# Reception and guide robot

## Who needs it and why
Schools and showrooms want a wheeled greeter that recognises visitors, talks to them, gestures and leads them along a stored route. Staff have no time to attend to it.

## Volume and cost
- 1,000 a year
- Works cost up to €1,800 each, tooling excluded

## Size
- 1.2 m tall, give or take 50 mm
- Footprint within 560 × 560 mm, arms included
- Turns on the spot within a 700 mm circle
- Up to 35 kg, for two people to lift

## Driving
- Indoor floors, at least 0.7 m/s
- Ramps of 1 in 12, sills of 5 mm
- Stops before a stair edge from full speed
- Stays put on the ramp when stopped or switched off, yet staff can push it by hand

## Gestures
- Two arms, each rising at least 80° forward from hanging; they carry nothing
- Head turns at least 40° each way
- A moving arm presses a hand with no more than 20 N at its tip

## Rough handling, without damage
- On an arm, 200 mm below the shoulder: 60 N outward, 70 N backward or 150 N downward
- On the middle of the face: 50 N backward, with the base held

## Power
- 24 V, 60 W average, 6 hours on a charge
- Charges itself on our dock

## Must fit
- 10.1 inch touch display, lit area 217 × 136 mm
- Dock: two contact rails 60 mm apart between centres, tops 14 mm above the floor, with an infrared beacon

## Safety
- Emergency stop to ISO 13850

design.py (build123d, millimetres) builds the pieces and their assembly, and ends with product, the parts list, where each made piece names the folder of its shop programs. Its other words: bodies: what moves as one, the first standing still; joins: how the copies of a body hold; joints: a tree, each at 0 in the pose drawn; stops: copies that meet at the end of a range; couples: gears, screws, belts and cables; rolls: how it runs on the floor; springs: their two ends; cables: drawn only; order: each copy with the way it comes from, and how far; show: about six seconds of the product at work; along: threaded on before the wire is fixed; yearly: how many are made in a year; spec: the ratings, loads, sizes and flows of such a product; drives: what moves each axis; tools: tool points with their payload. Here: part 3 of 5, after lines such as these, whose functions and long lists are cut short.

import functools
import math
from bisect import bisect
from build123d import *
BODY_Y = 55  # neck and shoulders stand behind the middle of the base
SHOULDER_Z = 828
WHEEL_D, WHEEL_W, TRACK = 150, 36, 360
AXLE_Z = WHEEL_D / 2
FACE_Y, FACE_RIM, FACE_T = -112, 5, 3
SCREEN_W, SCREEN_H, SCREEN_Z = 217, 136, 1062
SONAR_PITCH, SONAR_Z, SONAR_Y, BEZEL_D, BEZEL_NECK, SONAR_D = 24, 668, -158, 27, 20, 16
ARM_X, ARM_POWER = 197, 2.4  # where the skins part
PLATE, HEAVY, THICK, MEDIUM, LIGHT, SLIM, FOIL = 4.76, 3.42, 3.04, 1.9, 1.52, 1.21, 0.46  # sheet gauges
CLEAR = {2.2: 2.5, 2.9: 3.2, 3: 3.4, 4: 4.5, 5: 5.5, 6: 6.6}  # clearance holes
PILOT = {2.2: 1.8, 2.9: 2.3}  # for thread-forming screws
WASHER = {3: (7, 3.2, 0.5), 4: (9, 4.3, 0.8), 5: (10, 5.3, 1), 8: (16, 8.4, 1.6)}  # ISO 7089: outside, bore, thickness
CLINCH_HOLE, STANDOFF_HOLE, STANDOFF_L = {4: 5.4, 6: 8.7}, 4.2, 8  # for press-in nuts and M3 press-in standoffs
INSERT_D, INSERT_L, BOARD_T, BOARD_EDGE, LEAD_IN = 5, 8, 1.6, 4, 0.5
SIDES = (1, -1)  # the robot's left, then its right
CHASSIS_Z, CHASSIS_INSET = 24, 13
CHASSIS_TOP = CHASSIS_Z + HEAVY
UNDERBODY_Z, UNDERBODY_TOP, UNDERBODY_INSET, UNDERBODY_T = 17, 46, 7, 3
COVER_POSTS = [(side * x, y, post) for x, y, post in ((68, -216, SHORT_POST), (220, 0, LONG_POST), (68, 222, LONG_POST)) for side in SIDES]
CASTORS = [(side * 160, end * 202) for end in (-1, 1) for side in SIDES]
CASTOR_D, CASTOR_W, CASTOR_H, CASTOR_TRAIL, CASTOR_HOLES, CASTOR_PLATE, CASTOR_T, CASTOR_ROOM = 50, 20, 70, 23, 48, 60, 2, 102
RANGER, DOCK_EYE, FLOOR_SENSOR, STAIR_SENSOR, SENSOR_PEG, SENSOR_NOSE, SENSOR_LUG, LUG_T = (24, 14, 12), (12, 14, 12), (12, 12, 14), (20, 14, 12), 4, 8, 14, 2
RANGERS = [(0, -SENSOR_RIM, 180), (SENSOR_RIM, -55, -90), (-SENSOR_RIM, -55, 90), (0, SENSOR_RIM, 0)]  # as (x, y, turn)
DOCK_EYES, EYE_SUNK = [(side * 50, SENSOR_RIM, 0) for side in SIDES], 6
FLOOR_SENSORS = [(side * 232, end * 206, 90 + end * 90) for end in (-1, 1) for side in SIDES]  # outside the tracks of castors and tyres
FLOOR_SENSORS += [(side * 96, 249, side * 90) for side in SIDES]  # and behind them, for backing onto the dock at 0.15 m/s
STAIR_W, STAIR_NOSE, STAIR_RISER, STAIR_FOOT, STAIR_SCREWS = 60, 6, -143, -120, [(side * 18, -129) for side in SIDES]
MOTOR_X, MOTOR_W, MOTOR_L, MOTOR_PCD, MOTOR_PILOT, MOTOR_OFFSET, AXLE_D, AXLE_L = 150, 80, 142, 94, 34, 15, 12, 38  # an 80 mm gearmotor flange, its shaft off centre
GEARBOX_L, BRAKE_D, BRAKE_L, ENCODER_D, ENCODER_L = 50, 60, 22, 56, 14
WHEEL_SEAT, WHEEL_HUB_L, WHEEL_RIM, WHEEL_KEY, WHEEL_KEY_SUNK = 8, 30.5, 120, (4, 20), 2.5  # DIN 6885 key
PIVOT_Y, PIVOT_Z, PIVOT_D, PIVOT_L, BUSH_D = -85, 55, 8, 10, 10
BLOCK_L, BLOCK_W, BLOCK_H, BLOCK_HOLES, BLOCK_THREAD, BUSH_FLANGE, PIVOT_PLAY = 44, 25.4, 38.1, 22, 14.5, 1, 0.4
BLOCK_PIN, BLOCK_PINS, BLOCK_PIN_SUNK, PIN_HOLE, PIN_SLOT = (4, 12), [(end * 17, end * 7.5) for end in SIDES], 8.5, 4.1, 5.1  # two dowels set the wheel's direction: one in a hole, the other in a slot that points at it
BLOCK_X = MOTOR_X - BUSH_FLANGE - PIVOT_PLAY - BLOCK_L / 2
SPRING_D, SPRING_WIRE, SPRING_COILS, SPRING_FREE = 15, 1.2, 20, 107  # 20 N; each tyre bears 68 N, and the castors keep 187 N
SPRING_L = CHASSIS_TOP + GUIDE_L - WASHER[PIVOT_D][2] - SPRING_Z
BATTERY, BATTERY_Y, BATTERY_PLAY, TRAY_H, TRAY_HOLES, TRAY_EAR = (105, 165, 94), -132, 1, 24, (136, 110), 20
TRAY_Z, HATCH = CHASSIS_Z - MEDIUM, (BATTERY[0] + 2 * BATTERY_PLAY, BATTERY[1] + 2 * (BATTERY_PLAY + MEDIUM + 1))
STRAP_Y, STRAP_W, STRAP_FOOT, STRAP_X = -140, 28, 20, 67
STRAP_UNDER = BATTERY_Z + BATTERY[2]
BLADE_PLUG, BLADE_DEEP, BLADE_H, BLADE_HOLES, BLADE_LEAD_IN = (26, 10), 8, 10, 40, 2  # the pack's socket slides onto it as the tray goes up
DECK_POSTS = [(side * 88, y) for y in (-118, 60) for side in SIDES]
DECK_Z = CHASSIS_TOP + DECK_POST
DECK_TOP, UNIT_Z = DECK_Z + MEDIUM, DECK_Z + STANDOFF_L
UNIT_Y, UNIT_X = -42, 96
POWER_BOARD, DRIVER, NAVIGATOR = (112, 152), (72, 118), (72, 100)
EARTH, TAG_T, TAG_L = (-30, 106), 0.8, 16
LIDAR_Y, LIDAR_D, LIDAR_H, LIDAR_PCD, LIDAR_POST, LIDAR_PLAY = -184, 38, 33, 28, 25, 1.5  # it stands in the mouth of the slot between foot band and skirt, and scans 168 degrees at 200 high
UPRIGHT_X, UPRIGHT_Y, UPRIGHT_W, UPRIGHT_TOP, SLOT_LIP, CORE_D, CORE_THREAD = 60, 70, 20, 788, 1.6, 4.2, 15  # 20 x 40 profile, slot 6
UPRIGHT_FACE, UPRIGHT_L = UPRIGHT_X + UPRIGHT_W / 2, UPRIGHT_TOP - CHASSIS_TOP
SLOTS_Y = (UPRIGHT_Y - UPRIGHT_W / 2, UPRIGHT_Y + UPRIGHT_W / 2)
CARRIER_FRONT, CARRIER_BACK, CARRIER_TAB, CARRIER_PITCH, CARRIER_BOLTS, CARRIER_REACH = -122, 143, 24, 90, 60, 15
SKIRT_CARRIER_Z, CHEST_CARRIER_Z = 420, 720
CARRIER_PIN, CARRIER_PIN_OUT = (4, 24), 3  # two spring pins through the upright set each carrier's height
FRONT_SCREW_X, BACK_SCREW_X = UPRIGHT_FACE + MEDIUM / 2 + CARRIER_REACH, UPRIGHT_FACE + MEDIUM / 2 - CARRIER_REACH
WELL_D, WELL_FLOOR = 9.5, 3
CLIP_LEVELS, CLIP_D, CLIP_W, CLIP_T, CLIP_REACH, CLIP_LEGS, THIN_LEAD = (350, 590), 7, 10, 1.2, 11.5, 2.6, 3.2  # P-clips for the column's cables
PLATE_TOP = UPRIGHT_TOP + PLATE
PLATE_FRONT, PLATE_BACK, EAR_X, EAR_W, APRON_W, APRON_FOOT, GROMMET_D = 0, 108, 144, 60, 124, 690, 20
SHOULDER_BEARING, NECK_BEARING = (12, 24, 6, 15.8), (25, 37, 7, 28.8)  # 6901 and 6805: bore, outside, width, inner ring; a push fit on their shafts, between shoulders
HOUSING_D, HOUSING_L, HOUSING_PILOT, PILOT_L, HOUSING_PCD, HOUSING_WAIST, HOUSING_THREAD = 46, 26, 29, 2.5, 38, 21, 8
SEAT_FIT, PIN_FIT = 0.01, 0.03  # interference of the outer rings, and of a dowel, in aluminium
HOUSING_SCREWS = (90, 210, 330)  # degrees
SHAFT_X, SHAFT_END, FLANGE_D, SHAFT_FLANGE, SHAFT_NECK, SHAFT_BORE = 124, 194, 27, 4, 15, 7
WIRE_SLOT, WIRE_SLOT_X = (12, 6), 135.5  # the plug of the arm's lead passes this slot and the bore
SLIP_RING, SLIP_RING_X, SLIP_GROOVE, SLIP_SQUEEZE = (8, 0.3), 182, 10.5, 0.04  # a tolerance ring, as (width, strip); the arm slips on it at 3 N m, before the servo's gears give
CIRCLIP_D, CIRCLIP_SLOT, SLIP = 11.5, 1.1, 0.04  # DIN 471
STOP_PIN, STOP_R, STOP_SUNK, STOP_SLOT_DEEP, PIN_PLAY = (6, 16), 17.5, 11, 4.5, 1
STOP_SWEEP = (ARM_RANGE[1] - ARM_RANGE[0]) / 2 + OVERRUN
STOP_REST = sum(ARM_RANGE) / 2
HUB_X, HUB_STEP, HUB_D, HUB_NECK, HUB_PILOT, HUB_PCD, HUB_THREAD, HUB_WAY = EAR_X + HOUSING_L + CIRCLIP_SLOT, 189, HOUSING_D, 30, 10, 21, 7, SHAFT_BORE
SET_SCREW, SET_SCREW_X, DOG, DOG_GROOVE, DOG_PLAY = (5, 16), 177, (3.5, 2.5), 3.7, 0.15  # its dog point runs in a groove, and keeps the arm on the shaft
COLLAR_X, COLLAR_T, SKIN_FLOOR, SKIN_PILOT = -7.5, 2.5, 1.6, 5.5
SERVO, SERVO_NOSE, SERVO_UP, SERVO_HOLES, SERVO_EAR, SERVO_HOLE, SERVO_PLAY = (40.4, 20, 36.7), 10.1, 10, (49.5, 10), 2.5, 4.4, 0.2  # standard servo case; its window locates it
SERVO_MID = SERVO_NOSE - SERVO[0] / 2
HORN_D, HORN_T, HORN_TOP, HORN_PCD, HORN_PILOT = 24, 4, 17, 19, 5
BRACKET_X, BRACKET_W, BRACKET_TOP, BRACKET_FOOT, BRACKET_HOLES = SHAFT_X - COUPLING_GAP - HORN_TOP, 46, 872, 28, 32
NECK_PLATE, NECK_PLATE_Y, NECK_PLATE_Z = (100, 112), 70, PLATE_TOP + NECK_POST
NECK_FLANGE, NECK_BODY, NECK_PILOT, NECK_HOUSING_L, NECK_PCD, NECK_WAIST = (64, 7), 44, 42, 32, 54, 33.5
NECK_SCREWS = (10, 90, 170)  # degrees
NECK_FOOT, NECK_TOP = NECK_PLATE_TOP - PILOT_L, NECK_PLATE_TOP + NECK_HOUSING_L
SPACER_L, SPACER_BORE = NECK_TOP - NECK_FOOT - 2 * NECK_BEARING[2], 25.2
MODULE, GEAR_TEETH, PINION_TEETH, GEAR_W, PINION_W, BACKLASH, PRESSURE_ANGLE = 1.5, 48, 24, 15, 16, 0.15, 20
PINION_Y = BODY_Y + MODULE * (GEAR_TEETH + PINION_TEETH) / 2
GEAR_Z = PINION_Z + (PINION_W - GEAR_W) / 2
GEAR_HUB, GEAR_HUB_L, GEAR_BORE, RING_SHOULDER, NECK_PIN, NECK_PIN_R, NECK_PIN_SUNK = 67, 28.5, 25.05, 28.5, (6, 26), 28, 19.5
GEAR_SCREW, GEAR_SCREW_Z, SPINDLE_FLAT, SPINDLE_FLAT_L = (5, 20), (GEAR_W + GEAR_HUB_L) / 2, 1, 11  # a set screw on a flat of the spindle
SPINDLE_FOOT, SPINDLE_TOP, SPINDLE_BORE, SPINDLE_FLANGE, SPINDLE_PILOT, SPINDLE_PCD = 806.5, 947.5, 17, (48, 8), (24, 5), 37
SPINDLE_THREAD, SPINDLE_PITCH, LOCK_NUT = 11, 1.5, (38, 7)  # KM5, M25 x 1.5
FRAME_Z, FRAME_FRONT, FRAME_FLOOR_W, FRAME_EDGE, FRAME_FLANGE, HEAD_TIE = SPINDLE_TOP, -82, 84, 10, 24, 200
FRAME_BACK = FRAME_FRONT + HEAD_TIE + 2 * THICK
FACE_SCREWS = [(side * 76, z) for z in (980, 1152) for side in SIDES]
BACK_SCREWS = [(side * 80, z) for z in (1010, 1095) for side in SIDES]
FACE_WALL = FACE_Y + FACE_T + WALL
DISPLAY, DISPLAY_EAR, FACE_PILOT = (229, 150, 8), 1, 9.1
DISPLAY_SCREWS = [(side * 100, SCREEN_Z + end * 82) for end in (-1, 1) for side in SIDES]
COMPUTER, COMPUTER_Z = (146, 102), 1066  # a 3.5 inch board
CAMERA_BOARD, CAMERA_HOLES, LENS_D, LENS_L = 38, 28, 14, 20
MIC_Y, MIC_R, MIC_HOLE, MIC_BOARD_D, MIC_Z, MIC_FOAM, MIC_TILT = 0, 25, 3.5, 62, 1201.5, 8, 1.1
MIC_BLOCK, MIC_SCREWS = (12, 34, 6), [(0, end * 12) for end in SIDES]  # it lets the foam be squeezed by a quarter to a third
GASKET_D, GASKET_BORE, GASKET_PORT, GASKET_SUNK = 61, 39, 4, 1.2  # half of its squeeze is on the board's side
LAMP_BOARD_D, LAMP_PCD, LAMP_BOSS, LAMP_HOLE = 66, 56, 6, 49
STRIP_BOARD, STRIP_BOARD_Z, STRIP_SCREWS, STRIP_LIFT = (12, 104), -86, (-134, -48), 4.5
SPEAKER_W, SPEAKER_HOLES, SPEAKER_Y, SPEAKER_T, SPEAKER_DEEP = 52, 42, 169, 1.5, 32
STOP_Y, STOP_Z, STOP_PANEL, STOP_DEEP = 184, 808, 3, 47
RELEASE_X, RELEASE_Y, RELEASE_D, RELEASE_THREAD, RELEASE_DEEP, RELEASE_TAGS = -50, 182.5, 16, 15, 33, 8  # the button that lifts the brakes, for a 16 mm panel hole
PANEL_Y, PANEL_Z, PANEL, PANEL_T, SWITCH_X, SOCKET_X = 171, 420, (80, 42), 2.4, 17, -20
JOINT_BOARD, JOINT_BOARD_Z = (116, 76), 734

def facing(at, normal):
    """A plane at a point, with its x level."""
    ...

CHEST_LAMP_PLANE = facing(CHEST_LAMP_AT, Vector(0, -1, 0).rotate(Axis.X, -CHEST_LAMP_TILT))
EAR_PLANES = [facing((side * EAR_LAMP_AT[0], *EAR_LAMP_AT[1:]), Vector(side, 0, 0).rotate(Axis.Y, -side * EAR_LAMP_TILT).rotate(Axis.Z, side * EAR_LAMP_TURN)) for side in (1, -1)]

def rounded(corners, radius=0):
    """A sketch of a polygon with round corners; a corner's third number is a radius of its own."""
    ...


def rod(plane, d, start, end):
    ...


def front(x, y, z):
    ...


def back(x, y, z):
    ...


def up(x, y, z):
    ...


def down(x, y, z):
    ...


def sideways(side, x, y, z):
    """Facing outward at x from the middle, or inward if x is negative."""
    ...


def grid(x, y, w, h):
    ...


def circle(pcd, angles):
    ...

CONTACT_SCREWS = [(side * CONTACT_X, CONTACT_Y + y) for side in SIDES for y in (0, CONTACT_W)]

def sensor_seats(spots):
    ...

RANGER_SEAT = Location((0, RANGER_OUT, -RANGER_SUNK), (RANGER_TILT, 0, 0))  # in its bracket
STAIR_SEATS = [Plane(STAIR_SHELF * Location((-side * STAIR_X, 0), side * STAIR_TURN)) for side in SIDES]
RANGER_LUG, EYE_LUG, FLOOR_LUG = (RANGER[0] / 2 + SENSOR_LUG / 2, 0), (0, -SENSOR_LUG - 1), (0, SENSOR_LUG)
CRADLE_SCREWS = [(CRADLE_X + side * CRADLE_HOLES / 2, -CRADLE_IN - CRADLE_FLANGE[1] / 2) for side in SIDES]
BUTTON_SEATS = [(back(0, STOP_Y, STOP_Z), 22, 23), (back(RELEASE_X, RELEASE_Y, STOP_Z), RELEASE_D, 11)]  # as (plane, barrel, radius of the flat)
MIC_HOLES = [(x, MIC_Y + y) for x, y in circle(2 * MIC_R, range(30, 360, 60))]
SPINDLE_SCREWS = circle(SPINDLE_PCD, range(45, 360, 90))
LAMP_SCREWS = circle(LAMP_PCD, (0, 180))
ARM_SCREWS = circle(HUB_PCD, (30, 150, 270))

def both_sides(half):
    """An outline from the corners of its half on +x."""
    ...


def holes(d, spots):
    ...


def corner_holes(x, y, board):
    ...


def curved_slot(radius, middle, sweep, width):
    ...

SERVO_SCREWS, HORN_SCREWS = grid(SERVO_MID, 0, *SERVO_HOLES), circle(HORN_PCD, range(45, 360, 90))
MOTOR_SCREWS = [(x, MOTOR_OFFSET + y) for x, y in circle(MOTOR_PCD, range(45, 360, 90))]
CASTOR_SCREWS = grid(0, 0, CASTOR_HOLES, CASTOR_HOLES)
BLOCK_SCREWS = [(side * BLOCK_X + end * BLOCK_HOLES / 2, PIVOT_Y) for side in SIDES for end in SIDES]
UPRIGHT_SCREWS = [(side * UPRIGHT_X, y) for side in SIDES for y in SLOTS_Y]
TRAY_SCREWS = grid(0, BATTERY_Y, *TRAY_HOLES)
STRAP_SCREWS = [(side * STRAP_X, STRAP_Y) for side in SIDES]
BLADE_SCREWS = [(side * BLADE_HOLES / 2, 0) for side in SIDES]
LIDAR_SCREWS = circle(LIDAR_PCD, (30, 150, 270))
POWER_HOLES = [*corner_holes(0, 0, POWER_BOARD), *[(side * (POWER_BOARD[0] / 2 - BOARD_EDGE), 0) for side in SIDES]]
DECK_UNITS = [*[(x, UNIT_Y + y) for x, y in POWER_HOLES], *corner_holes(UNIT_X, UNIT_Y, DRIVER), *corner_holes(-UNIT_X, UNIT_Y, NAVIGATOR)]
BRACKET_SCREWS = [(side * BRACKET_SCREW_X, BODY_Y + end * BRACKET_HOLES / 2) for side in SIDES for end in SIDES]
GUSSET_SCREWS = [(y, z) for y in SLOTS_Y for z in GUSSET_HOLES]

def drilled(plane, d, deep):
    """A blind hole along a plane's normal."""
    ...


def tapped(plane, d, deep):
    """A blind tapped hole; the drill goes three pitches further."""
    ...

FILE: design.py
def make_pivot_block():
    with BuildPart() as block:
        Box(BLOCK_L, BLOCK_W, BLOCK_H, align=(Align.CENTER, Align.CENTER, Align.MIN))
        for side in SIDES:
            add(tapped(sideways(side, -BLOCK_L / 2, 0, PIVOT_Z - CHASSIS_TOP), 6, BLOCK_THREAD), mode=Mode.SUBTRACT)
            add(tapped(up(side * BLOCK_HOLES / 2, 0, 0), 6, BLOCK_THREAD), mode=Mode.SUBTRACT)
        add([drilled(up(x, y, 0), BLOCK_PIN[0] - PIN_FIT, BLOCK_PIN_SUNK + 1) for x, y in BLOCK_PINS], mode=Mode.SUBTRACT)
    return block.part


def make_spring():
    with BuildPart() as spring:
        with BuildSketch():
            Circle(SPRING_D / 2)
            Circle(SPRING_D / 2 - SPRING_WIRE, mode=Mode.SUBTRACT)
        extrude(amount=SPRING_L)
    return spring.part


def steps(start, *runs):
    """The corners (radius, z) of a row of diameters from z = start; each run is (diameter, z at its end)."""
    corners = []
    for d, end in runs:
        corners += [(d / 2, start), (d / 2, end)]
        start = end
    return corners


def section(outside, inside, sharp=()):
    """The half section of a turned piece, with a lead-in on each outer corner but those named."""
    corners, broken = [*outside, *reversed(inside)], []
    for a, p, b in zip(corners[-1:] + corners, corners, corners[1:] + corners[:1]):
        a, p, b = Vector(a), Vector(p), Vector(b)
        outer = (p - a).cross(b - p).Z > 0 and min((p - a).length, (b - p).length) > 2 * LEAD_IN and (p.X, p.Y) not in sharp
        broken += [p + (q - p).normalized() * LEAD_IN for q in (a, b)] if outer else [p]
    return [(p.X, p.Y) for p in broken]


def revolved(half_section):
    with BuildPart() as blank:
        with BuildSketch(Plane.XZ):
            Polygon(*half_section, align=None)
        revolve(axis=Axis.Z)
    return blank.part


def bearing_seats(bearing, waist, low, high, flush):
    """A bore with a seat at each end: the lower bearing stands on z = flush."""
    _, outside, wide, _ = bearing
    return steps(low, (outside - SEAT_FIT, flush + wide), (waist, high - wide), (outside - SEAT_FIT, high))


SHOULDER_HOUSING = section(steps(-PILOT_L, (HOUSING_PILOT, 0), (HOUSING_D, HOUSING_L)), bearing_seats(SHOULDER_BEARING, HOUSING_WAIST, -PILOT_L, HOUSING_L, 0))
NECK_HOUSING = section(steps(-PILOT_L, (NECK_PILOT, 0), NECK_FLANGE, (NECK_BODY, NECK_HOUSING_L)), bearing_seats(NECK_BEARING, NECK_WAIST, -PILOT_L, NECK_HOUSING_L, -PILOT_L))
SHAFT_L, GROOVE_Z = SHAFT_END - SHAFT_X, EAR_X + HOUSING_L - SHAFT_X
SHAFT_D = SHOULDER_BEARING[0]
SHAFT_GROOVES = [(CIRCLIP_D, GROOVE_Z, CIRCLIP_SLOT), (SLIP_GROOVE, SET_SCREW_X - SHAFT_X - DOG_GROOVE / 2, DOG_GROOVE), (SLIP_GROOVE, SLIP_RING_X - SHAFT_X - 0.1, SLIP_RING[0] + 0.2)]  # as (diameter, start, width)
SHAFT_RUNS = [run for (d, start, wide), land in zip(SHAFT_GROOVES, (SHAFT_D, SHAFT_D - SLIP, SHAFT_D - SLIP)) for run in ((land, start), (d, start + wide))]
SHOULDER_SHAFT = section(steps(0, (FLANGE_D, SHAFT_FLANGE), (SHAFT_NECK, EAR_X - SHAFT_X), *SHAFT_RUNS, (SHAFT_D - SLIP, SHAFT_L)), steps(0, (SHAFT_BORE, SHAFT_L)), [(SHAFT_NECK / 2, EAR_X - SHAFT_X)])
DRIVE_PINS = HORN_SCREWS[::2]
HUB_L = ARM_X - HUB_X
ARM_HUB = section(steps(0, (HUB_D, HUB_STEP - HUB_X), (HUB_NECK, HUB_L), (HUB_PILOT, HUB_L + PILOT_L)), steps(0, (SHAFT_D, SHAFT_END - HUB_X), (HUB_WAY, HUB_L + PILOT_L)))
SPINDLE_L, SPINDLE_SHOULDER = SPINDLE_TOP - SPINDLE_FOOT, NECK_TOP - SPINDLE_FOOT
SPINDLE = section(
    steps(0, (NECK_BEARING[0], SPINDLE_SHOULDER), (RING_SHOULDER, SPINDLE_L - SPINDLE_FLANGE[1]), (SPINDLE_FLANGE[0], SPINDLE_L), (SPINDLE_PILOT[0], SPINDLE_L + SPINDLE_PILOT[1])),
    steps(0, (SPINDLE_BORE, SPINDLE_L + SPINDLE_PILOT[1])),
)
SPACER = section(steps(0, (RING_SHOULDER, SPACER_L)), steps(0, (SPACER_BORE, SPACER_L)), [(RING_SHOULDER / 2, 0), (RING_SHOULDER / 2, SPACER_L)])
GEAR_TIP, PINION_TIP, GEAR_L = MODULE * (GEAR_TEETH + 2), MODULE * (PINION_TEETH + 2), NECK_FOOT - GEAR_Z

GEAR_BLANK = section(steps(0, (GEAR_TIP, GEAR_W), (GEAR_HUB, GEAR_HUB_L), (RING_SHOULDER, GEAR_L)), steps(0, (GEAR_BORE, GEAR_L)), [(RING_SHOULDER / 2, GEAR_L)])
PINION_BLANK = section(steps(0, (PINION_TIP, PINION_W)), steps(0, (HORN_PILOT, PINION_W)))
STOP_PIN_HOLES = circle(2 * STOP_R, (90 + STOP_REST, 90 - STOP_REST))  # one for each side of the robot


def make_shoulder_housing():
    """The hub's pin runs in the curved slot in its outer face."""
    with BuildPart() as housing:
        add(revolved(SHOULDER_HOUSING))
        add([tapped(up(x, y, 0), 3, HOUSING_THREAD) for x, y in circle(HOUSING_PCD, HOUSING_SCREWS)], mode=Mode.SUBTRACT)
        with BuildSketch(Plane.XY.offset(HOUSING_L)):
            add(curved_slot(STOP_R, 90, STOP_SWEEP, STOP_PIN[0] + PIN_PLAY))
        extrude(amount=-STOP_SLOT_DEEP, mode=Mode.SUBTRACT)
    return housing.part


def make_shoulder_shaft():
    """Two screws in its flange drive it; the strip's lead runs through the bore and leaves by the slot."""
    with BuildPart() as shaft:
        add(revolved(SHOULDER_SHAFT))
        with BuildSketch():
            add(holes(3, DRIVE_PINS))  # M3
        extrude(amount=SHAFT_FLANGE, mode=Mode.SUBTRACT)
        with BuildSketch(back(0, 0, WIRE_SLOT_X - SHAFT_X)):
            SlotOverall(*WIRE_SLOT, rotation=90)
        extrude(amount=SHAFT_NECK, mode=Mode.SUBTRACT)
    return shaft.part


def make_arm_hub():
    with BuildPart() as hub:
        add(revolved(ARM_HUB))
        add([tapped(down(x, y, HUB_L), 3, HUB_THREAD) for x, y in ARM_SCREWS], mode=Mode.SUBTRACT)
        add([drilled(up(x, y, 0), STOP_PIN[0] - PIN_FIT, STOP_SUNK + 1) for x, y in STOP_PIN_HOLES], mode=Mode.SUBTRACT)
        add(rod(back(0, 0, SET_SCREW_X - HUB_X), SET_SCREW[0], 0, HUB_D), mode=Mode.SUBTRACT)  # M5
    return hub.part


def make_neck_housing():
    with BuildPart() as housing:
        add(revolved(NECK_HOUSING))
        with Locations(*circle(NECK_PCD, NECK_SCREWS)):
            Hole(4 / 2)  # M4
    return housing.part


def make_neck_spindle():
    with BuildPart() as spindle:
        add(revolved(SPINDLE))
        with Locations(*SPINDLE_SCREWS):
            Hole(4 / 2)  # M4
        with Locations((NECK_BEARING[0] / 2 - SPINDLE_FLAT, 0, GEAR_Z + GEAR_SCREW_Z - SPINDLE_FOOT)):
            Box(SPINDLE_FLAT, NECK_BEARING[0], SPINDLE_FLAT_L, align=(Align.MIN, Align.CENTER, Align.CENTER), mode=Mode.SUBTRACT)
    return spindle.part


def make_neck_spacer():
    return revolved(SPACER)


def tooth_gaps(teeth, first):
    """A sketch of the gaps between involute teeth; the first lies at that angle."""
    pitch, pressure = MODULE * teeth / 2, math.radians(PRESSURE_ANGLE)
    base, root, tip = pitch * math.cos(pressure), pitch - 1.25 * MODULE, pitch + 1.1 * MODULE

    def flank(r, side):
        roll = math.acos(base / r)
        half = (math.pi * MODULE / 2 + BACKLASH) / (2 * pitch) + math.tan(roll) - roll - math.tan(pressure) + pressure
        return r * math.cos(half), side * r * math.sin(half)

    start = max(base, root + 0.4 * MODULE)
    with BuildSketch() as gap:
        with BuildLine():
            for side in SIDES:
                ThreePointArc(*[flank(r, side) for r in (start, pitch, tip)])
            Line(flank(tip, 1), flank(tip, -1))
            ThreePointArc(flank(start, 1), (root, 0), flank(start, -1))
        make_face()
    with BuildSketch() as gaps:
        with PolarLocations(0, teeth, first):
            add(gap.sketch)
    return gaps.sketch


def make_neck_gear():
    with BuildPart() as gear:
        add(revolved(GEAR_BLANK))
        extrude(tooth_gaps(GEAR_TEETH, 0), GEAR_W, dir=(0, 0, 1), mode=Mode.SUBTRACT)
        add(rod(sideways(1, 0, 0, GEAR_SCREW_Z), GEAR_SCREW[0], 0, GEAR_HUB), mode=Mode.SUBTRACT)  # M5
        add(drilled(down(0, -NECK_PIN_R, GEAR_HUB_L), NECK_PIN[0], NECK_PIN_SUNK + 0.5), mode=Mode.SUBTRACT)
    return gear.part


def make_neck_pinion():
    with BuildPart() as pinion:
        add(revolved(PINION_BLANK))
        extrude(tooth_gaps(PINION_TEETH, 180 / PINION_TEETH), PINION_W, dir=(0, 0, 1), mode=Mode.SUBTRACT)
        with Locations(*HORN_SCREWS):
            Hole(CLEAR[3] / 2)
    return pinion.part


# ---------------------------------------------------------------- boards and their seats, all of them
def make_board(size, spots=None):
    with BuildPart() as board:
        with BuildSketch():
            RectangleRounded(*size, 3)
            add(holes(3.2, spots or corner_holes(0, 0, size)), mode=Mode.SUBTRACT)
        extrude(amount=BOARD_T)
    return board.part


def make_power_board():
    return make_board(POWER_BOARD, POWER_HOLES)


def make_joint_board():
    return make_board(JOINT_BOARD)


def make_lamp_board():
    with BuildPart() as board:
        with BuildSketch():
            Circle(LAMP_BOARD_D / 2)
            add(holes(CLEAR[2.2], LAMP_SCREWS), mode=Mode.SUBTRACT)
        extrude(amount=BOARD_T)
    return board.part


def make_strip_board():
    with BuildPart() as board:
        with BuildSketch():
            RectangleRounded(*STRIP_BOARD, 3)
            add(holes(CLEAR[2.2], [(0, z - STRIP_BOARD_Z) for z in STRIP_SCREWS]), mode=Mode.SUBTRACT)
        extrude(amount=BOARD_T)
    return board.part


def make_microphone_block():
    """Bonded under the crown; the microphones' board is screwed up against it."""
    with BuildPart() as block:
        with BuildSketch():
            RectangleRounded(*MIC_BLOCK[:2], 3)
            add(holes(PILOT[2.2], MIC_SCREWS), mode=Mode.SUBTRACT)
        extrude(amount=MIC_BLOCK[2])
    return block.part


def make_microphone_gasket():
    with BuildPart() as gasket:
        with BuildSketch():
            Circle(GASKET_D / 2)
            Circle(GASKET_BORE / 2, mode=Mode.SUBTRACT)
            add(holes(GASKET_PORT, [(x, y - MIC_Y) for x, y in MIC_HOLES]), mode=Mode.SUBTRACT)
        extrude(amount=MIC_FOAM)
    return gasket.part


# ---------------------------------------------------------------- bought parts, to their catalogue sizes
ON_FLOOR = (Align.CENTER, Align.CENTER, Align.MIN)
HEADS = {  # diameter, height, key
    "ISO4762": {3: (5.5, 3, 2.5)},
    "ISO7380": {3: (5.7, 1.65, 2), 4: (7.6, 2.2, 2.5), 5: (9.5, 2.75, 3), 6: (10.5, 3.3, 4)},
    "ISO7045": {4: (8, 3.1, 0)},
    "TAPPING": {2.2: (4.2, 1.8, 0), 2.9: (5.5, 2.4, 0)},
}


def hexagon(across, high, plane=Plane.XY):
    with BuildPart() as prism:
        with BuildSketch(plane):
            RegularPolygon(across / 2, 6, major_radius=False, rotation=30)
        extrude(amount=high)
    return prism.part


@functools.cache
def make_screw(standard, d, length):
    head, high, key = HEADS[standard][d]
    crown = [(head / 2, high)] if standard == "ISO4762" else [(head / 2, 0.3 * high), (0.42 * head, 0.7 * high), (0.28 * head, high)]
    with BuildPart() as screw:
        add(revolved([(0, -length), (0.38 * d, -length), (d / 2, 0.12 * d - length), (d / 2, 0), (head / 2, 0), *crown, (0, high)]))
        if key:
            add(hexagon(key, 0.6 * high, down(0, 0, high)), mode=Mode.SUBTRACT)
        else:
            with Locations((0, 0, high)):
                with PolarLocations(0, 2, 0, 180):
                    Box(0.5 * head, 0.1 * head, high, mode=Mode.SUBTRACT)
    return screw.part


@functools.cache
def make_tube(outside, bore, low, high):
    """Washers, inserts, press-in standoffs and bearing rings."""
    return revolved([(bore / 2, low), (outside / 2, low), (outside / 2, high), (bore / 2, high)])


def make_bearing_ring(bearing, outer):
    bore, outside, wide, inner = bearing
    return make_tube(outside, inner + 0.2, 0, wide) if outer else make_tube(inner, bore, 0, wide)


@functools.cache
def make_nut(d, across, high):
    with BuildPart() as nut:
        add(hexagon(across, high))
        Hole(d / 2)
    return nut.part


def make_washer(d):
    outside, bore, thick = WASHER[d]
    return make_tube(outside, bore, 0, thick)


def make_locking_nut(d, across, high, collar):
    with BuildPart() as nut:
        add(make_nut(d, across, high))
        add(revolved([(d / 2, high), (0.47 * across, high), (0.4 * across, collar), (d / 2, collar)]))  # the nylon ring
    return nut.part


def make_clinch_nut(d, outside, high):
    shank = CLINCH_HOLE[d] / 2
    return revolved([(d / 2, -0.9), (shank, -0.9), (shank, 0), (outside / 2, 0), (outside / 2, high), (d / 2, high)])


POST_THREAD = {3: 7, 4: 11}


@functools.cache
def make_post(d, length, stud):
    """A hexagon standoff, with a stud or a second tapped hole at z = 0."""
    with BuildPart() as post:
        add(hexagon({3: 5.5, 4: 7}[d], length))
        add(rod(down(0, 0, length), d, 0, POST_THREAD[d]), mode=Mode.SUBTRACT)
        add(rod(Plane.XY, d, -stud, 0) if stud else rod(Plane.XY, d, 0, POST_THREAD[d]), mode=Mode.ADD if stud else Mode.SUBTRACT)
    return post.part


@functools.cache
def make_shoulder_screw(length):
    with BuildPart() as screw:
        add(revolved([(0, -11), (2.4, -11), (3, -10.4), (3, -2.6), (2.3, -2.6), (2.3, 0), (PIVOT_D / 2 - 0.02, 0), (PIVOT_D / 2 - 0.02, length), (6.5, length), (6.5, length + 5.5), (0, length + 5.5)]))
        add(hexagon(4, 3.3, down(0, 0, length + 5.5)), mode=Mode.SUBTRACT)
    return screw.part


def make_pivot_bush():
    bore = PIVOT_D / 2 + 0.02
    return revolved([(bore, -4.5), (BUSH_D / 2 - 0.3, -4.5), (BUSH_D / 2, -3.7), (BUSH_D / 2, 0), (7.5, 0), (7.5, BUSH_FLANGE), (bore, BUSH_FLANGE)])


def make_set_screw(size, dog=None):
    """With a flat point, or a dog point of this diameter and length."""
    r, long = size[0] / 2, size[1]
    point = [(dog[0] / 2, -long), (dog[0] / 2, dog[1] - long), (r, dog[1] + 0.6 - long)] if dog else [(r - 0.6, -long), (r, 0.6 - long)]
    with BuildPart() as screw:
        add(revolved([(0, -long), *point, (r, 0), (0, 0)]))
        add(hexagon(r, 3, down(0, 0, 0)), mode=Mode.SUBTRACT)
    return screw.part


def make_spring_pin():
    r, long, wall = CARRIER_PIN[0] / 2, CARRIER_PIN[1], 0.8
    with BuildPart() as pin:
        add(revolved([(r - wall, -long), (r - wall / 2, -long), (r, 0.75 - long), (r, -0.75), (r - wall / 2, 0), (r - wall, 0)]))
        Box(2 * r, 0.5, long, align=(Align.MIN, Align.CENTER, Align.MAX), mode=Mode.SUBTRACT)
    return pin.part


def make_slip_ring():
    """A split band whose waves are squeezed between the groove's floor and the hub."""
    (wide, strip), bore, crest = SLIP_RING, SLIP_GROOVE - SLIP_SQUEEZE, SHAFT_D + SLIP_SQUEEZE
    with BuildPart() as ring:
        add(revolved([(bore / 2, 1), (bore / 2 + strip, 1), (crest / 2, 2), (crest / 2, wide - 2), (bore / 2 + strip, wide - 1), (bore / 2, wide - 1)]))
        with PolarLocations(crest / 2, 12):
            Cylinder(0.5, wide, align=ON_FLOOR, mode=Mode.SUBTRACT)
        add(make_tube(bore + 2 * strip, bore, 0, wide))
        Box(crest, 1, wide, align=(Align.MIN, Align.CENTER, Align.MIN), mode=Mode.SUBTRACT)
    return ring.part


def make_lock_nut():
    r, high = LOCK_NUT[0] / 2, LOCK_NUT[1]
    with BuildPart() as nut:
        add(revolved([(NECK_BEARING[0] / 2, 0), (r - 3, 0), (r, 1.7), (r, high), (NECK_BEARING[0] / 2, high)]))
        with PolarLocations(r, 4):
            Box(4, 5, high, align=ON_FLOOR, mode=Mode.SUBTRACT)
    return nut.part


def make_dowel(size):
    r, long, bevel = size[0] / 2, size[1], size[0] / 10
    return revolved([(0, 0), (r - bevel, 0), (r, bevel), (r, long - bevel), (r - bevel, long), (0, long)])


def make_key(size):
    with BuildPart() as key:
        with BuildSketch():
            SlotOverall(size[1], size[0])
        extrude(amount=size[0])
    return key.part


def make_circlip():
    inner = CIRCLIP_D / 2
    with BuildPart() as ring:
        with BuildSketch():
            with Locations((0, 0.36)):
                Circle(inner + 1.44)
            with Locations((0, -inner)):
                Rectangle(10.1, 6.6)
            Circle(inner + 3.3, mode=Mode.INTERSECT)
            Circle(inner, mode=Mode.SUBTRACT)
            Rectangle(3.3, 3 * inner, align=(Align.CENTER, Align.MAX), mode=Mode.SUBTRACT)
            add(holes(1.7, [(side * 3.3, -6.7) for side in SIDES]), mode=Mode.SUBTRACT)
        extrude(amount=1)
    return ring.part


@functools.cache
def make_slot_nut(d):
    """The groove runs along x, and the lips lie on z = 0. A sprung ball on the groove's floor keeps it where it is put."""
    with BuildPart() as nut:
        with BuildSketch(Plane.YZ.offset(-4.5)):
            Polygon(*both_sides([(3.6, -3.1), (5, -1.7), (5, 0), (2.9, 0), (2.9, 1.3)]), align=None)
        extrude(amount=12)
        with Locations((5.2, 0, -3)):
            Sphere(1.5)
        Hole(d / 2)
    return nut.part


def make_cable_clip():
    """Its screw stands on the origin, and the cable runs along y."""
    loop = CLIP_D / 2 + CLIP_T
    with BuildPart() as clip:
        with BuildSketch(Plane.XZ):
            with Locations((-CLIP_REACH, 0)):
                Rectangle(CLIP_REACH + CLIP_W / 2, CLIP_LEGS, align=Align.MIN)
            with Locations((-CLIP_REACH, loop)):
                Circle(loop)
                Circle(CLIP_D / 2, mode=Mode.SUBTRACT)
        extrude(amount=CLIP_W / 2, both=True)
        fillet(clip.edges().filter_by(Axis.Z).group_by(Axis.X)[-1], 4)
        Hole(4.4 / 2)
    return clip.part


def make_earth_tag():
    with BuildPart() as tag:
        with BuildSketch():
            Circle(4)
            Rectangle(4, TAG_L, align=(Align.CENTER, Align.MAX))
            Circle(2.15, mode=Mode.SUBTRACT)
        extrude(amount=TAG_T)
        add(rod(back(0, -TAG_L, 2.2), 4, 0, 8))  # the crimp barrel
    return tag.part


def make_grommet():
    r = GROMMET_D / 2 - 0.05
    with BuildPart() as bushing:
        add(revolved([(r - 1.3, -10), (r - 0.4, -10), (r + 0.5, -PLATE - 0.1), (r, -PLATE - 0.1), (r, 0), (r + 2, 0), (r + 2, 1.5), (r - 0.7, 1.5), (r - 1.3, 0.9)]))
        with PolarLocations(r, 4):
            Box(4, 2, 22, align=(Align.CENTER, Align.CENTER, Align.MAX), mode=Mode.SUBTRACT)  # slits between the barbed fingers
        add(revolved([(r - 1.3, -1), (r, -1), (r, 0), (r - 1.3, 0)]))
    return bushing.part


CASTOR_AXLE, CASTOR_CROWN = (-CASTOR_TRAIL, 0, CASTOR_D / 2 - CASTOR_H), -10


def make_castor_plate():
    with BuildPart() as plate:
        with BuildSketch():
            RectangleRounded(CASTOR_PLATE, CASTOR_PLATE, 5)
            add(holes(6.2, CASTOR_SCREWS), mode=Mode.SUBTRACT)
        extrude(amount=-CASTOR_T)
        add(revolved([(0, -14), (3.6, -14), (5.8, -12.2), (4, -12.2), (4, -5.9), (18.4, -5.9), (14.4, -CASTOR_T), (0, -CASTOR_T)]))  # upper race and king pin
    return plate.part


def make_castor_fork():
    hub, (x, _, z) = 25, CASTOR_AXLE
    with BuildPart() as fork:
        with BuildSketch(Plane.XZ):
            add(rounded([(-20, CASTOR_CROWN, 0), (x - 9, z - 8, 7), (x + 5, z - 8, 7), (20, CASTOR_CROWN - 8, 0), (20, CASTOR_CROWN, 0)]))
        extrude(amount=hub / 2 + CASTOR_T, both=True)
        with Locations((0, 0, CASTOR_CROWN - CASTOR_T)):
            Box(2 * CASTOR_D, hub, CASTOR_H, align=(Align.CENTER, Align.CENTER, Align.MAX), mode=Mode.SUBTRACT)
        add(revolved([(0, CASTOR_CROWN), (20, CASTOR_CROWN), (18.4, -6), (0, -6)]))  # lower race
        Hole(4.1)
        add(rod(back(x, 0, z), 6, -hub / 2, hub / 2))
        add([hexagon(9.6, 3.9, facing((x, side * (hub / 2 + CASTOR_T), z), (0, side, 0))) for side in SIDES])
    return fork.part


def make_castor_wheel():
    r, half = CASTOR_D / 2, CASTOR_W / 2
    with BuildPart() as wheel:
        with BuildSketch(Plane.XY.offset(CASTOR_AXLE[2])):
            with Locations((-CASTOR_TRAIL, 0)):
                add(rounded([(3.1, -12.3, 0), (7.4, -12.3, 0), (7.4, -4, 0), (16.5, -4, 0), (16.5, -half, 0), (r, -half), (r, half), (16.5, half, 0), (16.5, 4, 0), (7.4, 4, 0), (7.4, 12.3, 0), (3.1, 12.3, 0)], 3.2))
        revolve(axis=Axis(CASTOR_AXLE, (0, 1, 0)))
    return wheel.part


WHEEL_KEY_AT = (AXLE_D / 2 - WHEEL_KEY_SUNK, 0, (WHEEL_SEAT + AXLE_L) / 2)


def make_gearmotor():
    """Gearbox, finned motor, holding brake and encoder cap, behind the mounting face at z = 0."""
    middle, motor_end = up(0, MOTOR_OFFSET, 0), BRAKE_L + ENCODER_L - MOTOR_L
    with BuildPart() as motor:
        with BuildSketch(middle):
            RectangleRounded(MOTOR_W, MOTOR_W, 3)
        extrude(amount=-GEARBOX_L)
        with BuildSketch(middle.offset(-GEARBOX_L)):
            RectangleRounded(MOTOR_W - 2, MOTOR_W - 2, 14)
            with PolarLocations(MOTOR_W / 2, 4):
                with GridLocations(0, 10, 1, 4):
                    Rectangle(8, 4, mode=Mode.SUBTRACT)
        extrude(amount=GEARBOX_L + motor_end)
        add([rod(middle, BRAKE_D, motor_end - BRAKE_L, motor_end), rod(middle, ENCODER_D, -MOTOR_L, ENCODER_L - MOTOR_L)])
        add(rod(Plane.XY, MOTOR_PILOT, 0, 3))
        add([rod(Plane.XY, 16.1, -20, 3), *[rod(down(x, y, 0), 6, 0, 14) for x, y in MOTOR_SCREWS]], mode=Mode.SUBTRACT)
    return motor.part


def make_gearmotor_shaft():
    with BuildPart() as shaft:
        add(revolved([(0, -19.9), (8, -19.9), (8, WHEEL_SEAT), (AXLE_D / 2, WHEEL_SEAT), (AXLE_D / 2, AXLE_L - LEAD_IN), (AXLE_D / 2 - LEAD_IN, AXLE_L), (0, AXLE_L)]))
        add(Plane(WHEEL_KEY_AT, (0, 0, 1), (1, 0, 0)) * make_key(WHEEL_KEY), mode=Mode.SUBTRACT)
        add(rod(down(0, 0, AXLE_L), 5, 0, 12), mode=Mode.SUBTRACT)
    return shaft.part


TYRE_FROM = TRACK / 2 - WHEEL_W / 2 - MOTOR_X


def make_wheel_hub():
    """About the motor's face, as is its tyre."""
    bore, rim, web, end = AXLE_D / 2 + 0.01, WHEEL_RIM / 2, TYRE_FROM + WHEEL_W / 2, WHEEL_SEAT + WHEEL_HUB_L
    with BuildPart() as hub:
        add(revolved([(bore, WHEEL_SEAT), (15, WHEEL_SEAT), (16, web - 3), (rim - 5, web - 2), (rim - 4, TYRE_FROM), (rim, TYRE_FROM), (rim, TYRE_FROM + WHEEL_W), (rim - 4, TYRE_FROM + WHEEL_W), (rim - 5, web + 2), (16, web + 3), (15, end), (bore, end)]))
        with PolarLocations(0.6 * rim, 6):
            Hole(11)
        Box(AXLE_D / 2 + 1.8, WHEEL_KEY[0], end, align=(Align.MIN, Align.CENTER, Align.MIN), mode=Mode.SUBTRACT)
    return hub.part


def make_tyre():
    with BuildPart() as tyre:
        with BuildSketch(Plane.XZ):
            add(rounded([(WHEEL_RIM / 2, TYRE_FROM, 0), (WHEEL_D / 2, TYRE_FROM), (WHEEL_D / 2, TYRE_FROM + WHEEL_W), (WHEEL_RIM / 2, TYRE_FROM + WHEEL_W, 0)], 7))
        revolve(axis=Axis.Z)
    return tyre.part


def make_servo():
    """The underside of its ears lies on z = 0."""
    with BuildPart() as case:
        with BuildSketch(Plane.XY.offset(SERVO_UP)):
            with Locations((SERVO_MID, 0)):
                RectangleRounded(*SERVO[:2], 1)
        extrude(amount=-SERVO[2])
        with BuildSketch():
            with Locations((SERVO_MID, 0)):
                RectangleRounded(SERVO_HOLES[0] + 5, SERVO[1], 1.6)
            add(holes(SERVO_HOLE, SERVO_SCREWS), mode=Mode.SUBTRACT)
        extrude(amount=SERVO_EAR)
        add(rod(Plane.XY, 13, SERVO_UP, SERVO_UP + 1.6))
        add(rod(Plane.XY, 6, SERVO_UP - 8, SERVO_UP + 2), mode=Mode.SUBTRACT)
    return case.part


def make_servo_output():
    """The splined shaft under its disc horn; the horn's screw centres what is bolted to it."""
    with BuildPart() as output:
        add(revolved([(0, SERVO_UP - 7.9), (2.95, SERVO_UP - 7.9), (2.95, HORN_TOP - HORN_T), (HORN_D / 2, HORN_TOP - HORN_T), (HORN_D / 2, HORN_TOP), (HORN_PILOT / 2 - 0.05, HORN_TOP), (HORN_PILOT / 2 - 0.05, HORN_TOP + 1.5), (0, HORN_TOP + 1.5)]))
        with Locations(*HORN_SCREWS):
            Hole(3 / 2)
    return output.part


def make_battery():
    """In its moulded case, with its socket sunk in the top."""
    with BuildPart() as battery:
        Box(*BATTERY, align=ON_FLOOR)
        fillet(battery.edges().filter_by(Axis.Y), 3)
        with BuildSketch(up(0, STRAP_Y - BATTERY_Y, BATTERY[2])):
            RectangleRounded(BLADE_PLUG[0] + 0.4, BLADE_PLUG[1] + 0.4, 1)
        extrude(amount=-BLADE_DEEP - 1, mode=Mode.SUBTRACT)
    return battery.part


def make_battery_plug():
    """Its flange lies on z = 0; the tapered shroud round its blades centres the pack."""
    with BuildPart() as plug:
        with BuildSketch(Plane.XY.offset(BLADE_H)):
            RectangleRounded(*BLADE_PLUG, 1)
        extrude(amount=BLADE_LEAD_IN - BLADE_H - STANDOFF_L - BLADE_DEEP)
        with BuildSketch(down(0, 0, BLADE_LEAD_IN - STANDOFF_L - BLADE_DEEP)):
            Rectangle(BLADE_PLUG[0] - 0.6, BLADE_PLUG[1] - 0.6)
        extrude(amount=BLADE_LEAD_IN, taper=35)
        with BuildSketch():
            RectangleRounded(BLADE_HOLES + 8, BLADE_PLUG[1] + 4, 3)
            add(holes(3.2, BLADE_SCREWS), mode=Mode.SUBTRACT)
        extrude(amount=BOARD_T)
    return plug.part


def make_sensor(size, lug, peg=0, sunk=0):
    """Its lug lies on z = 0. It has two sockets in its top, so that the bus runs on to the next one."""
    with BuildPart() as sensor:
        with BuildSketch():
            SlotCenterPoint((lug[0] / 2, lug[1] / 2), lug, 10)
            add(holes(CLEAR[4], [lug]), mode=Mode.SUBTRACT)
        extrude(amount=LUG_T)
        with Locations((0, 0, -sunk)):
            Box(*size, align=ON_FLOOR)
        if peg:
            add(revolved([(0, -3), (peg / 2 - LEAD_IN, -3), (peg / 2, LEAD_IN - 3), (peg / 2, 0), (0, 0)]))
        with Locations(*[(side * SENSOR_SOCKET, 0, size[2] - sunk) for side in SIDES]):
            Box(3.5, 7, 2 * SENSOR_SOCKET, mode=Mode.SUBTRACT)
    return sensor.part


def module(size, sockets, sink):
    """A bought board with its mounting holes, its keyed sockets (x, y, length, width) and its heat sink (length, width, height)."""
    with BuildPart() as unit:
        add(make_board(size))
        for x, y, long, wide in sockets:
            with Locations((x, y, BOARD_T)):
                Box(long, wide, SOCKET_H, align=ON_FLOOR)
            with Locations((x, y, BOARD_T + 3)):
                Box(long - 1.6, wide - 1.6, SOCKET_H, align=ON_FLOOR, mode=Mode.SUBTRACT)
        with Locations((0, 0, BOARD_T)):
            Box(*sink, align=ON_FLOOR)
        with Locations((0, 0, BOARD_T + 3)):
            with GridLocations(6, 0, int(sink[0] // 6) - 1, 1):
                Box(3.5, sink[1], sink[2], align=ON_FLOOR, mode=Mode.SUBTRACT)
    return unit.part


SOCKET_H, SENSOR_SOCKET = 8, 3
DRIVER_PLUGS = {"left motor": (14, 50, 20, 10), "right motor": (-14, 50, 20, 10), "supply": (-26, 32, 10, 14), "enable": (-28, -32, 7, 8), "data": (-16, -50, 14, 7)}
NAVIGATOR_PLUGS = {
    "data": (10, 42, 14, 8), "supply": (29, -30, 7, 10), "driver": (14, -42, 14, 7), "lidar": (-10, -42, 14, 7), "power data": (29, 22, 7, 10), "front sensors": (-29, -20, 7, 10), "rear sensors": (-14, 42, 10, 7),
    "stair sensors": (-29, -33, 7, 10),
}
COMPUTER_PLUGS = {"trunk": (0, -43, 24, 10), "display": (-40, -43, 26, 7), "camera": (-20, 44, 12, 7), "microphones": (20, 44, 12, 7)}


def make_motor_driver():
    return module(DRIVER, DRIVER_PLUGS.values(), (54, 44, 26))


def make_navigator():
    return module(NAVIGATOR, NAVIGATOR_PLUGS.values(), (42, 40, 16))


def make_computer():
    return module(COMPUTER, COMPUTER_PLUGS.values(), (54, 48, 12))


def make_lidar():
    r = LIDAR_D / 2
    with BuildPart() as lidar:
        add(revolved([(0, 0), (r, 0), (r, 20), (r - 1.5, 21), (r - 1.5, LIDAR_H - 2), (r - 3.5, LIDAR_H), (0, LIDAR_H)]))
        add([rod(up(x, y, 0), 3, 0, POST_THREAD[3]) for x, y in LIDAR_SCREWS], mode=Mode.SUBTRACT)
    return lidar.part


def make_display():
    """Its bezel lies on z = 0, and the touch glass stands out along +z, flush with the face."""
    with BuildPart() as display:
        Box(*DISPLAY, align=(Align.CENTER, Align.CENTER, Align.MAX))
        Box(SCREEN_W, SCREEN_H, FACE_WALL - FACE_Y, align=ON_FLOOR)
        with BuildSketch(Plane.XY.offset(-DISPLAY[2])):
            with Locations(*[(x, z - SCREEN_Z) for x, z in DISPLAY_SCREWS]):
                RectangleRounded(10, 16, 2)
                Circle(CLEAR[2.9] / 2, mode=Mode.SUBTRACT)
        extrude(amount=DISPLAY_EAR)
    return display.part


def make_camera():
    with BuildPart() as camera:
        with BuildSketch():
            RectangleRounded(CAMERA_BOARD, CAMERA_BOARD, 3)
            add(holes(CLEAR[2.9], grid(0, 0, CAMERA_HOLES, CAMERA_HOLES)), mode=Mode.SUBTRACT)
        extrude(amount=-BOARD_T)
        add(revolved([(0, 0), (8.5, 0), (8.5, 6), (LENS_D / 2, 6), (LENS_D / 2, LENS_L), (4.5, LENS_L), (3, LENS_L - 1.5), (0, LENS_L - 1)]))
        with Locations((0, -CAMERA_HOLES / 2, -BOARD_T)):
            Box(10, 4, 5, align=(Align.CENTER, Align.CENTER, Align.MAX))
    return camera.part


def make_microphone_array():
    """The microphones listen through the board, whose top is z = 0."""
    with BuildPart() as array:
        with BuildSketch():
            Circle(MIC_BOARD_D / 2)
            add(holes(1, [(x, y - MIC_Y) for x, y in MIC_HOLES]), mode=Mode.SUBTRACT)
            add(holes(CLEAR[2.2], MIC_SCREWS), mode=Mode.SUBTRACT)
        extrude(amount=-BOARD_T)
        with Locations((0, 0, -BOARD_T)):
            Box(14, 8, 6, align=(Align.CENTER, Align.CENTER, Align.MAX))
    return array.part


SONAR_BACK = -10.4


def make_sonar():
    r = SONAR_D / 2
    return revolved([(0, SONAR_BACK), (r, SONAR_BACK), (r, 1.6), (r - 1.8, 1.6), (r - 1.8, 0.6), (0, 0.6)])


def make_speaker():
    """The front of its flange lies on z = 0."""
    with BuildPart() as speaker:
        with BuildSketch():
            RectangleRounded(SPEAKER_W, SPEAKER_W, 5)
            add(holes(CLEAR[3], grid(0, 0, SPEAKER_HOLES, SPEAKER_HOLES)), mode=Mode.SUBTRACT)
        extrude(amount=-SPEAKER_T)
        add(revolved([(0, -SPEAKER_DEEP), (20, -SPEAKER_DEEP), (20, -18), (17, -18), (23.4, -SPEAKER_T), (0, -SPEAKER_T)]))
        add(revolved([(0, -9), (8, -12), (22, 0), (0, 0)]), mode=Mode.SUBTRACT)  # cone
    return speaker.part


def make_stop_body():
    return revolved([(0, -13), (11, -13), (11, 0), (14.75, 0), (14.75, 10), (13.75, 11), (9.2, 11), (9.2, 5), (0, 5)])


def make_stop_head():
    with BuildPart() as head:
        with BuildSketch(Plane.XZ):
            add(rounded([(0, 10.2, 0), (9, 10.2, 0), (9, 20, 0), (20, 20, 1.5), (20, 39, 9.5), (0, 39, 0)]))
        revolve(axis=Axis.Z)
    return head.part


def make_stop_contacts():
    with BuildPart() as contacts:
        with Locations((0, 0, -19)):
            Box(29.5, 29.5, 6, align=ON_FLOOR)
        with Locations((0, 0, -STOP_DEEP)):
            with GridLocations(10, 0, 2, 1):
                Box(9.7, 38, STOP_DEEP - 19, align=ON_FLOOR)
    return contacts.part


def make_release_body():
    r, block = RELEASE_D / 2, 7 - RELEASE_DEEP
    with BuildPart() as body:
        add(revolved([(0, block), (r - 1, block), (r - 1, -RELEASE_THREAD), (r, -RELEASE_THREAD), (r, 0), (r + 1, 0), (r + 1, 1.2), (r + 0.2, 2), (6.1, 2), (6.1, -3.1), (0, -3.1)]))
        with Locations((0, 0, -RELEASE_DEEP)):
            with GridLocations(RELEASE_TAGS, 0, 2, 1):
                Box(0.5, 2.8, RELEASE_DEEP + block, align=ON_FLOOR)
    return body.part


def make_release_cap():
    return revolved([(0, -0.5), (6, -0.5), (6, 2), (5.7, 2.3), (0, 2.3)])


def make_switch_body():
    r = 11.35
    with BuildPart() as body:
        add(revolved([(0, -17), (r, -17), (r, 0), (13, 0), (13, 1.2), (12, 2.2), (9.8, 2.2), (9.8, -5), (0, -5)]))
        with BuildSketch(Plane.XZ):  # sprung wings behind the panel
            Polygon((r - 1, -16), (r - 0.2, -16), (r + 0.9, -PANEL_T - 0.4), (r + 0.2, -PANEL_T), (r - 1, -PANEL_T), align=None)
            mirror(about=Plane.YZ)
        extrude(amount=2.5, both=True)
        with Locations((0, 0, -25)):
            with GridLocations(0, 7, 1, 2):
                Box(6.3, 0.8, 8, align=ON_FLOOR)
    return body.part


def make_switch_rocker():
    with BuildPart() as rocker:
        with BuildSketch(Plane.YZ):
            Polygon((-10, -5), (10, -5), (10, 5.5), (0, 2), (-10, 2), align=None)
        extrude(amount=10, both=True)
        Cylinder(9.6, 20, mode=Mode.INTERSECT)
    return rocker.part


def make_charge_socket():
    with BuildPart() as socket:
        add(revolved([(0, -14), (6, -14), (6, 0), (6.9, 0), (6.9, 1.5), (6.4, 2), (3.15, 2), (3.15, -8), (1.2, -8), (1.2, 1), (0, 1)]))
        with Locations((0, 0, -18.5)):
            with GridLocations(0, 4, 1, 3):
                Box(2.2, 0.4, 4.5, align=ON_FLOOR)
    return socket.part

# ---------------------------------------------------------------- where the copies lie: left before right, each with its z the way it comes from
def on(planes, spots=((0, 0),), lift=0, over=False):
    """Planes at spots on other planes, lifted off them, and turned over if asked."""
    return [Plane(plane.from_local_coords((x, y, lift)), plane.x_dir, plane.z_dir * (-1 if over else 1)) for plane in planes for x, y in spots]


def pair(x, y, z):
    return [sideways(side, x, y, z) for side in SIDES]


def storey(z, spots=((0, 0),), over=False):
    return on([Plane.XY], spots, z, over)


def slot_nuts(screws, clamped):
    return [Plane(screw.from_local_coords((0, 0, -clamped - SLOT_LIP)), (0, 0, 1), screw.z_dir) for screw in screws]


def keyed(planes, at):
    return [Plane(plane.from_local_coords(at), plane.z_dir, plane.x_dir) for plane in planes]


HERE = [Plane.XY]
CASTOR_SEATS = [Plane((x, y, CASTOR_H), (0, -1, 0), (0, 0, 1)) for x, y in CASTORS]
MOTORS = pair(MOTOR_X, 0, AXLE_Z)
PIVOTS = [facing((side * BLOCK_X + end * BLOCK_L / 2, PIVOT_Y, PIVOT_Z), (end, 0, 0)) for side in SIDES for end in SIDES]
GUSSETS = [Plane((side * (UPRIGHT_FACE + PLATE / 2) - PLATE / 2, 0, CHASSIS_TOP), (0, 1, 0), (1, 0, 0)) for side in SIDES]
GUSSET_BOLTS = [sideways(side, UPRIGHT_FACE + PLATE, y, CHASSIS_TOP + z) for side in SIDES for y, z in GUSSET_SCREWS]
RANGER_SEATS = [Plane(seat.location * RANGER_SEAT) for seat in sensor_seats(RANGERS)]
LIDAR_FEET = [(x, LIDAR_Y + y) for x, y in LIDAR_SCREWS]
CARRIER_LEVELS = (SKIRT_CARRIER_Z, CHEST_CARRIER_Z)
CARRIER_SCREWS = [sideways(side, UPRIGHT_FACE + MEDIUM, y, z + end * CARRIER_BOLTS / 2) for z in CARRIER_LEVELS for side in SIDES for y in SLOTS_Y for end in SIDES]
CLIPS = [Plane((side * (UPRIGHT_FACE - UPRIGHT_W), SLOTS_Y[0], z), (0, 1, 0), (-side, 0, 0)) for z in CLIP_LEVELS for side in SIDES]
FRONT_LUGS = [back(side * FRONT_SCREW_X, CARRIER_FRONT, z + end * CARRIER_PITCH / 2) for z in CARRIER_LEVELS for side in SIDES for end in SIDES]
BACK_LUGS = [back(side * BACK_SCREW_X, CARRIER_BACK, z + end * CARRIER_PITCH / 2) for z in CARRIER_LEVELS for side in SIDES for end in SIDES]
FACE_LUGS, HEAD_LUGS = [back(x, FRAME_FRONT, z) for x, z in FACE_SCREWS], [back(x, FRAME_BACK, z) for x, z in BACK_SCREWS]
EARS, SHAFTS, ARMS = pair(EAR_X, BODY_Y, SHOULDER_Z), pair(SHAFT_X, BODY_Y, SHOULDER_Z), [Plane((side * ARM_X, BODY_Y, SHOULDER_Z), (side, 0, 0), (0, 0, 1)) for side in SIDES]
SHOULDER_BEARINGS = [plane.offset(lift) for plane in EARS for lift in (0, HOUSING_L - SHOULDER_BEARING[2])]
SHOULDER_SERVOS = [Plane((side * BRACKET_X, BODY_Y, SHOULDER_Z), (0, 0, -1), (side, 0, 0)) for side in SIDES]
NECK, NECK_SERVO = [up(0, BODY_Y, 0)], [down(0, PINION_Y, NECK_PLATE_Z)]
NECK_BEARINGS = [*on(NECK, lift=NECK_FOOT), *on(NECK, lift=NECK_TOP - NECK_BEARING[2])]
SERVO_EARS = on(SHOULDER_SERVOS + NECK_SERVO, SERVO_SCREWS, SERVO_EAR)
HUBS, SPINES, SKIN_WELLS = (pair(x, BODY_Y, SHOULDER_Z) for x in (HUB_X, ARM_X, ARM_X - SKIN_FLOOR))
STRIPS = pair(ARM_X + STRIP_LIFT, BODY_Y, SHOULDER_Z + STRIP_BOARD_Z)
LAMPS = [CHEST_LAMP_PLANE, *EAR_PLANES]
SONARS = [Plane((side * SONAR_PITCH / 2, SONAR_Y, SONAR_Z), (-side, 0, 0), (0, -1, 0)) for side in SIDES]
STOP, RELEASE = ([plane] for plane, *_ in BUTTON_SEATS)
SWITCH, SOCKET = [back(SWITCH_X, PANEL_Y, PANEL_Z)], [back(SOCKET_X, PANEL_Y, PANEL_Z)]
POWER_SEAT, DRIVER_SEAT, NAVIGATOR_SEAT = (up(x, UNIT_Y, UNIT_Z) for x in (0, UNIT_X, -UNIT_X))
JOINT_SEAT, COMPUTER_SEAT = front(0, PLATE_FRONT + PLATE - STANDOFF_L, JOINT_BOARD_Z), back(0, FRAME_FRONT + STANDOFF_L, COMPUTER_Z)
MIC_SEAT = Plane(Location((0, MIC_Y, MIC_Z), (MIC_TILT, 0, 0)))  # it follows the crown
BLADE_SEAT = up(0, STRAP_Y, STRAP_UNDER + STANDOFF_L)
BOARD_POSTS = [*storey(UNIT_Z, DECK_UNITS), *on([JOINT_SEAT], corner_holes(0, 0, JOINT_BOARD)), *on([COMPUTER_SEAT], corner_holes(0, 0, COMPUTER)), *on([BLADE_SEAT], BLADE_SCREWS)]

SCREWS = {  # standard, thread, length, and the faces that they bear on
    "Castor screw": ("ISO7380", 6, 10, on(CASTOR_SEATS, CASTOR_SCREWS, -CASTOR_T, True)),
    "Motor screw": ("ISO7380", 6, 12, on(MOTORS, MOTOR_SCREWS, THICK)),
    "Wheel screw": ("ISO7380", 5, 12, on(MOTORS, lift=WHEEL_SEAT + WHEEL_HUB_L + 1)),
    "Block screw": ("ISO7380", 6, 16, storey(CHASSIS_Z, BLOCK_SCREWS, True)),
    "Upright screw": ("ISO7380", 5, 16, [*storey(CHASSIS_Z, UPRIGHT_SCREWS, True), *storey(PLATE_TOP, UPRIGHT_SCREWS)]),
    "Gusset screw": ("ISO7380", 5, 10, GUSSET_BOLTS),
    "Tray screw": ("ISO7380", 4, 8, storey(TRAY_Z, TRAY_SCREWS, True)),
    "Strap screw": ("ISO7380", 4, 8, storey(CHASSIS_TOP + LIGHT, STRAP_SCREWS)),
    "Earth screw": ("ISO7380", 4, 6, storey(CHASSIS_TOP + TAG_T, [EARTH])),
    "Sensor screw": ("ISO7380", 4, 8, [*on(sensor_seats(RANGERS), CRADLE_SCREWS, SLIM), *on(sensor_seats(DOCK_EYES), [EYE_LUG], LUG_T), *on(sensor_seats(FLOOR_SENSORS), [FLOOR_LUG], LUG_T)]),
    "Range sensor screw": ("ISO7380", 4, 6, on(RANGER_SEATS, [RANGER_LUG], LUG_T)),
    "Stair sensor screw": ("ISO7380", 4, 8, on(STAIR_SEATS, [EYE_LUG], LUG_T)),
    "Stair bracket screw": ("ISO7380", 4, 8, storey(DECK_TOP + MEDIUM, STAIR_SCREWS)),
    "Deck post screw": ("ISO7380", 4, 10, storey(CHASSIS_Z, DECK_POSTS, True)),
    "Deck screw": ("ISO7380", 4, 8, storey(DECK_TOP, DECK_POSTS)),
    "Board screw": ("ISO7380", 3, 8, on(BOARD_POSTS, lift=BOARD_T)),
    "Lidar screw": ("ISO7380", 3, 8, storey(DECK_Z, LIDAR_FEET, True)),
    "Contact screw": ("ISO7380", 3, 8, storey(UNDERBODY_Z - FOIL, CONTACT_SCREWS, True)),
    "Cover screw": ("ISO7380", 4, 16, storey(CHASSIS_Z - UNDERBODY_T, [post[:2] for post in COVER_POSTS], True)),
    "Carrier screw": ("ISO7380", 5, 8, on(CARRIER_SCREWS, lift=WASHER[5][2])),
    "Clip screw": ("ISO7380", 4, 8, on(CLIPS, lift=CLIP_LEGS + WASHER[4][2])),
    "Front shell screw": ("ISO7380", 4, 8, on(FRONT_LUGS, lift=MEDIUM)),
    "Back shell screw": ("ISO7045", 4, 8, on(BACK_LUGS, lift=WELL_FLOOR)),
    "Housing screw": ("ISO4762", 3, 10, on(EARS, circle(HOUSING_PCD, HOUSING_SCREWS), -PLATE, True)),
    "Servo screw": ("ISO4762", 3, 6, on(SERVO_EARS, lift=WASHER[3][2])),
    "Horn screw": ("ISO4762", 3, 5, on(SHOULDER_SERVOS, DRIVE_PINS, HORN_TOP)),
    "Shaft screw": ("ISO4762", 3, 5, on(SHAFTS, DRIVE_PINS, over=True)),
    "Bracket screw": ("ISO7380", 4, 10, storey(PLATE_TOP + THICK, BRACKET_SCREWS)),
    "Arm screw": ("ISO7380", 3, 8, on(SPINES, ARM_SCREWS, HEAVY)),
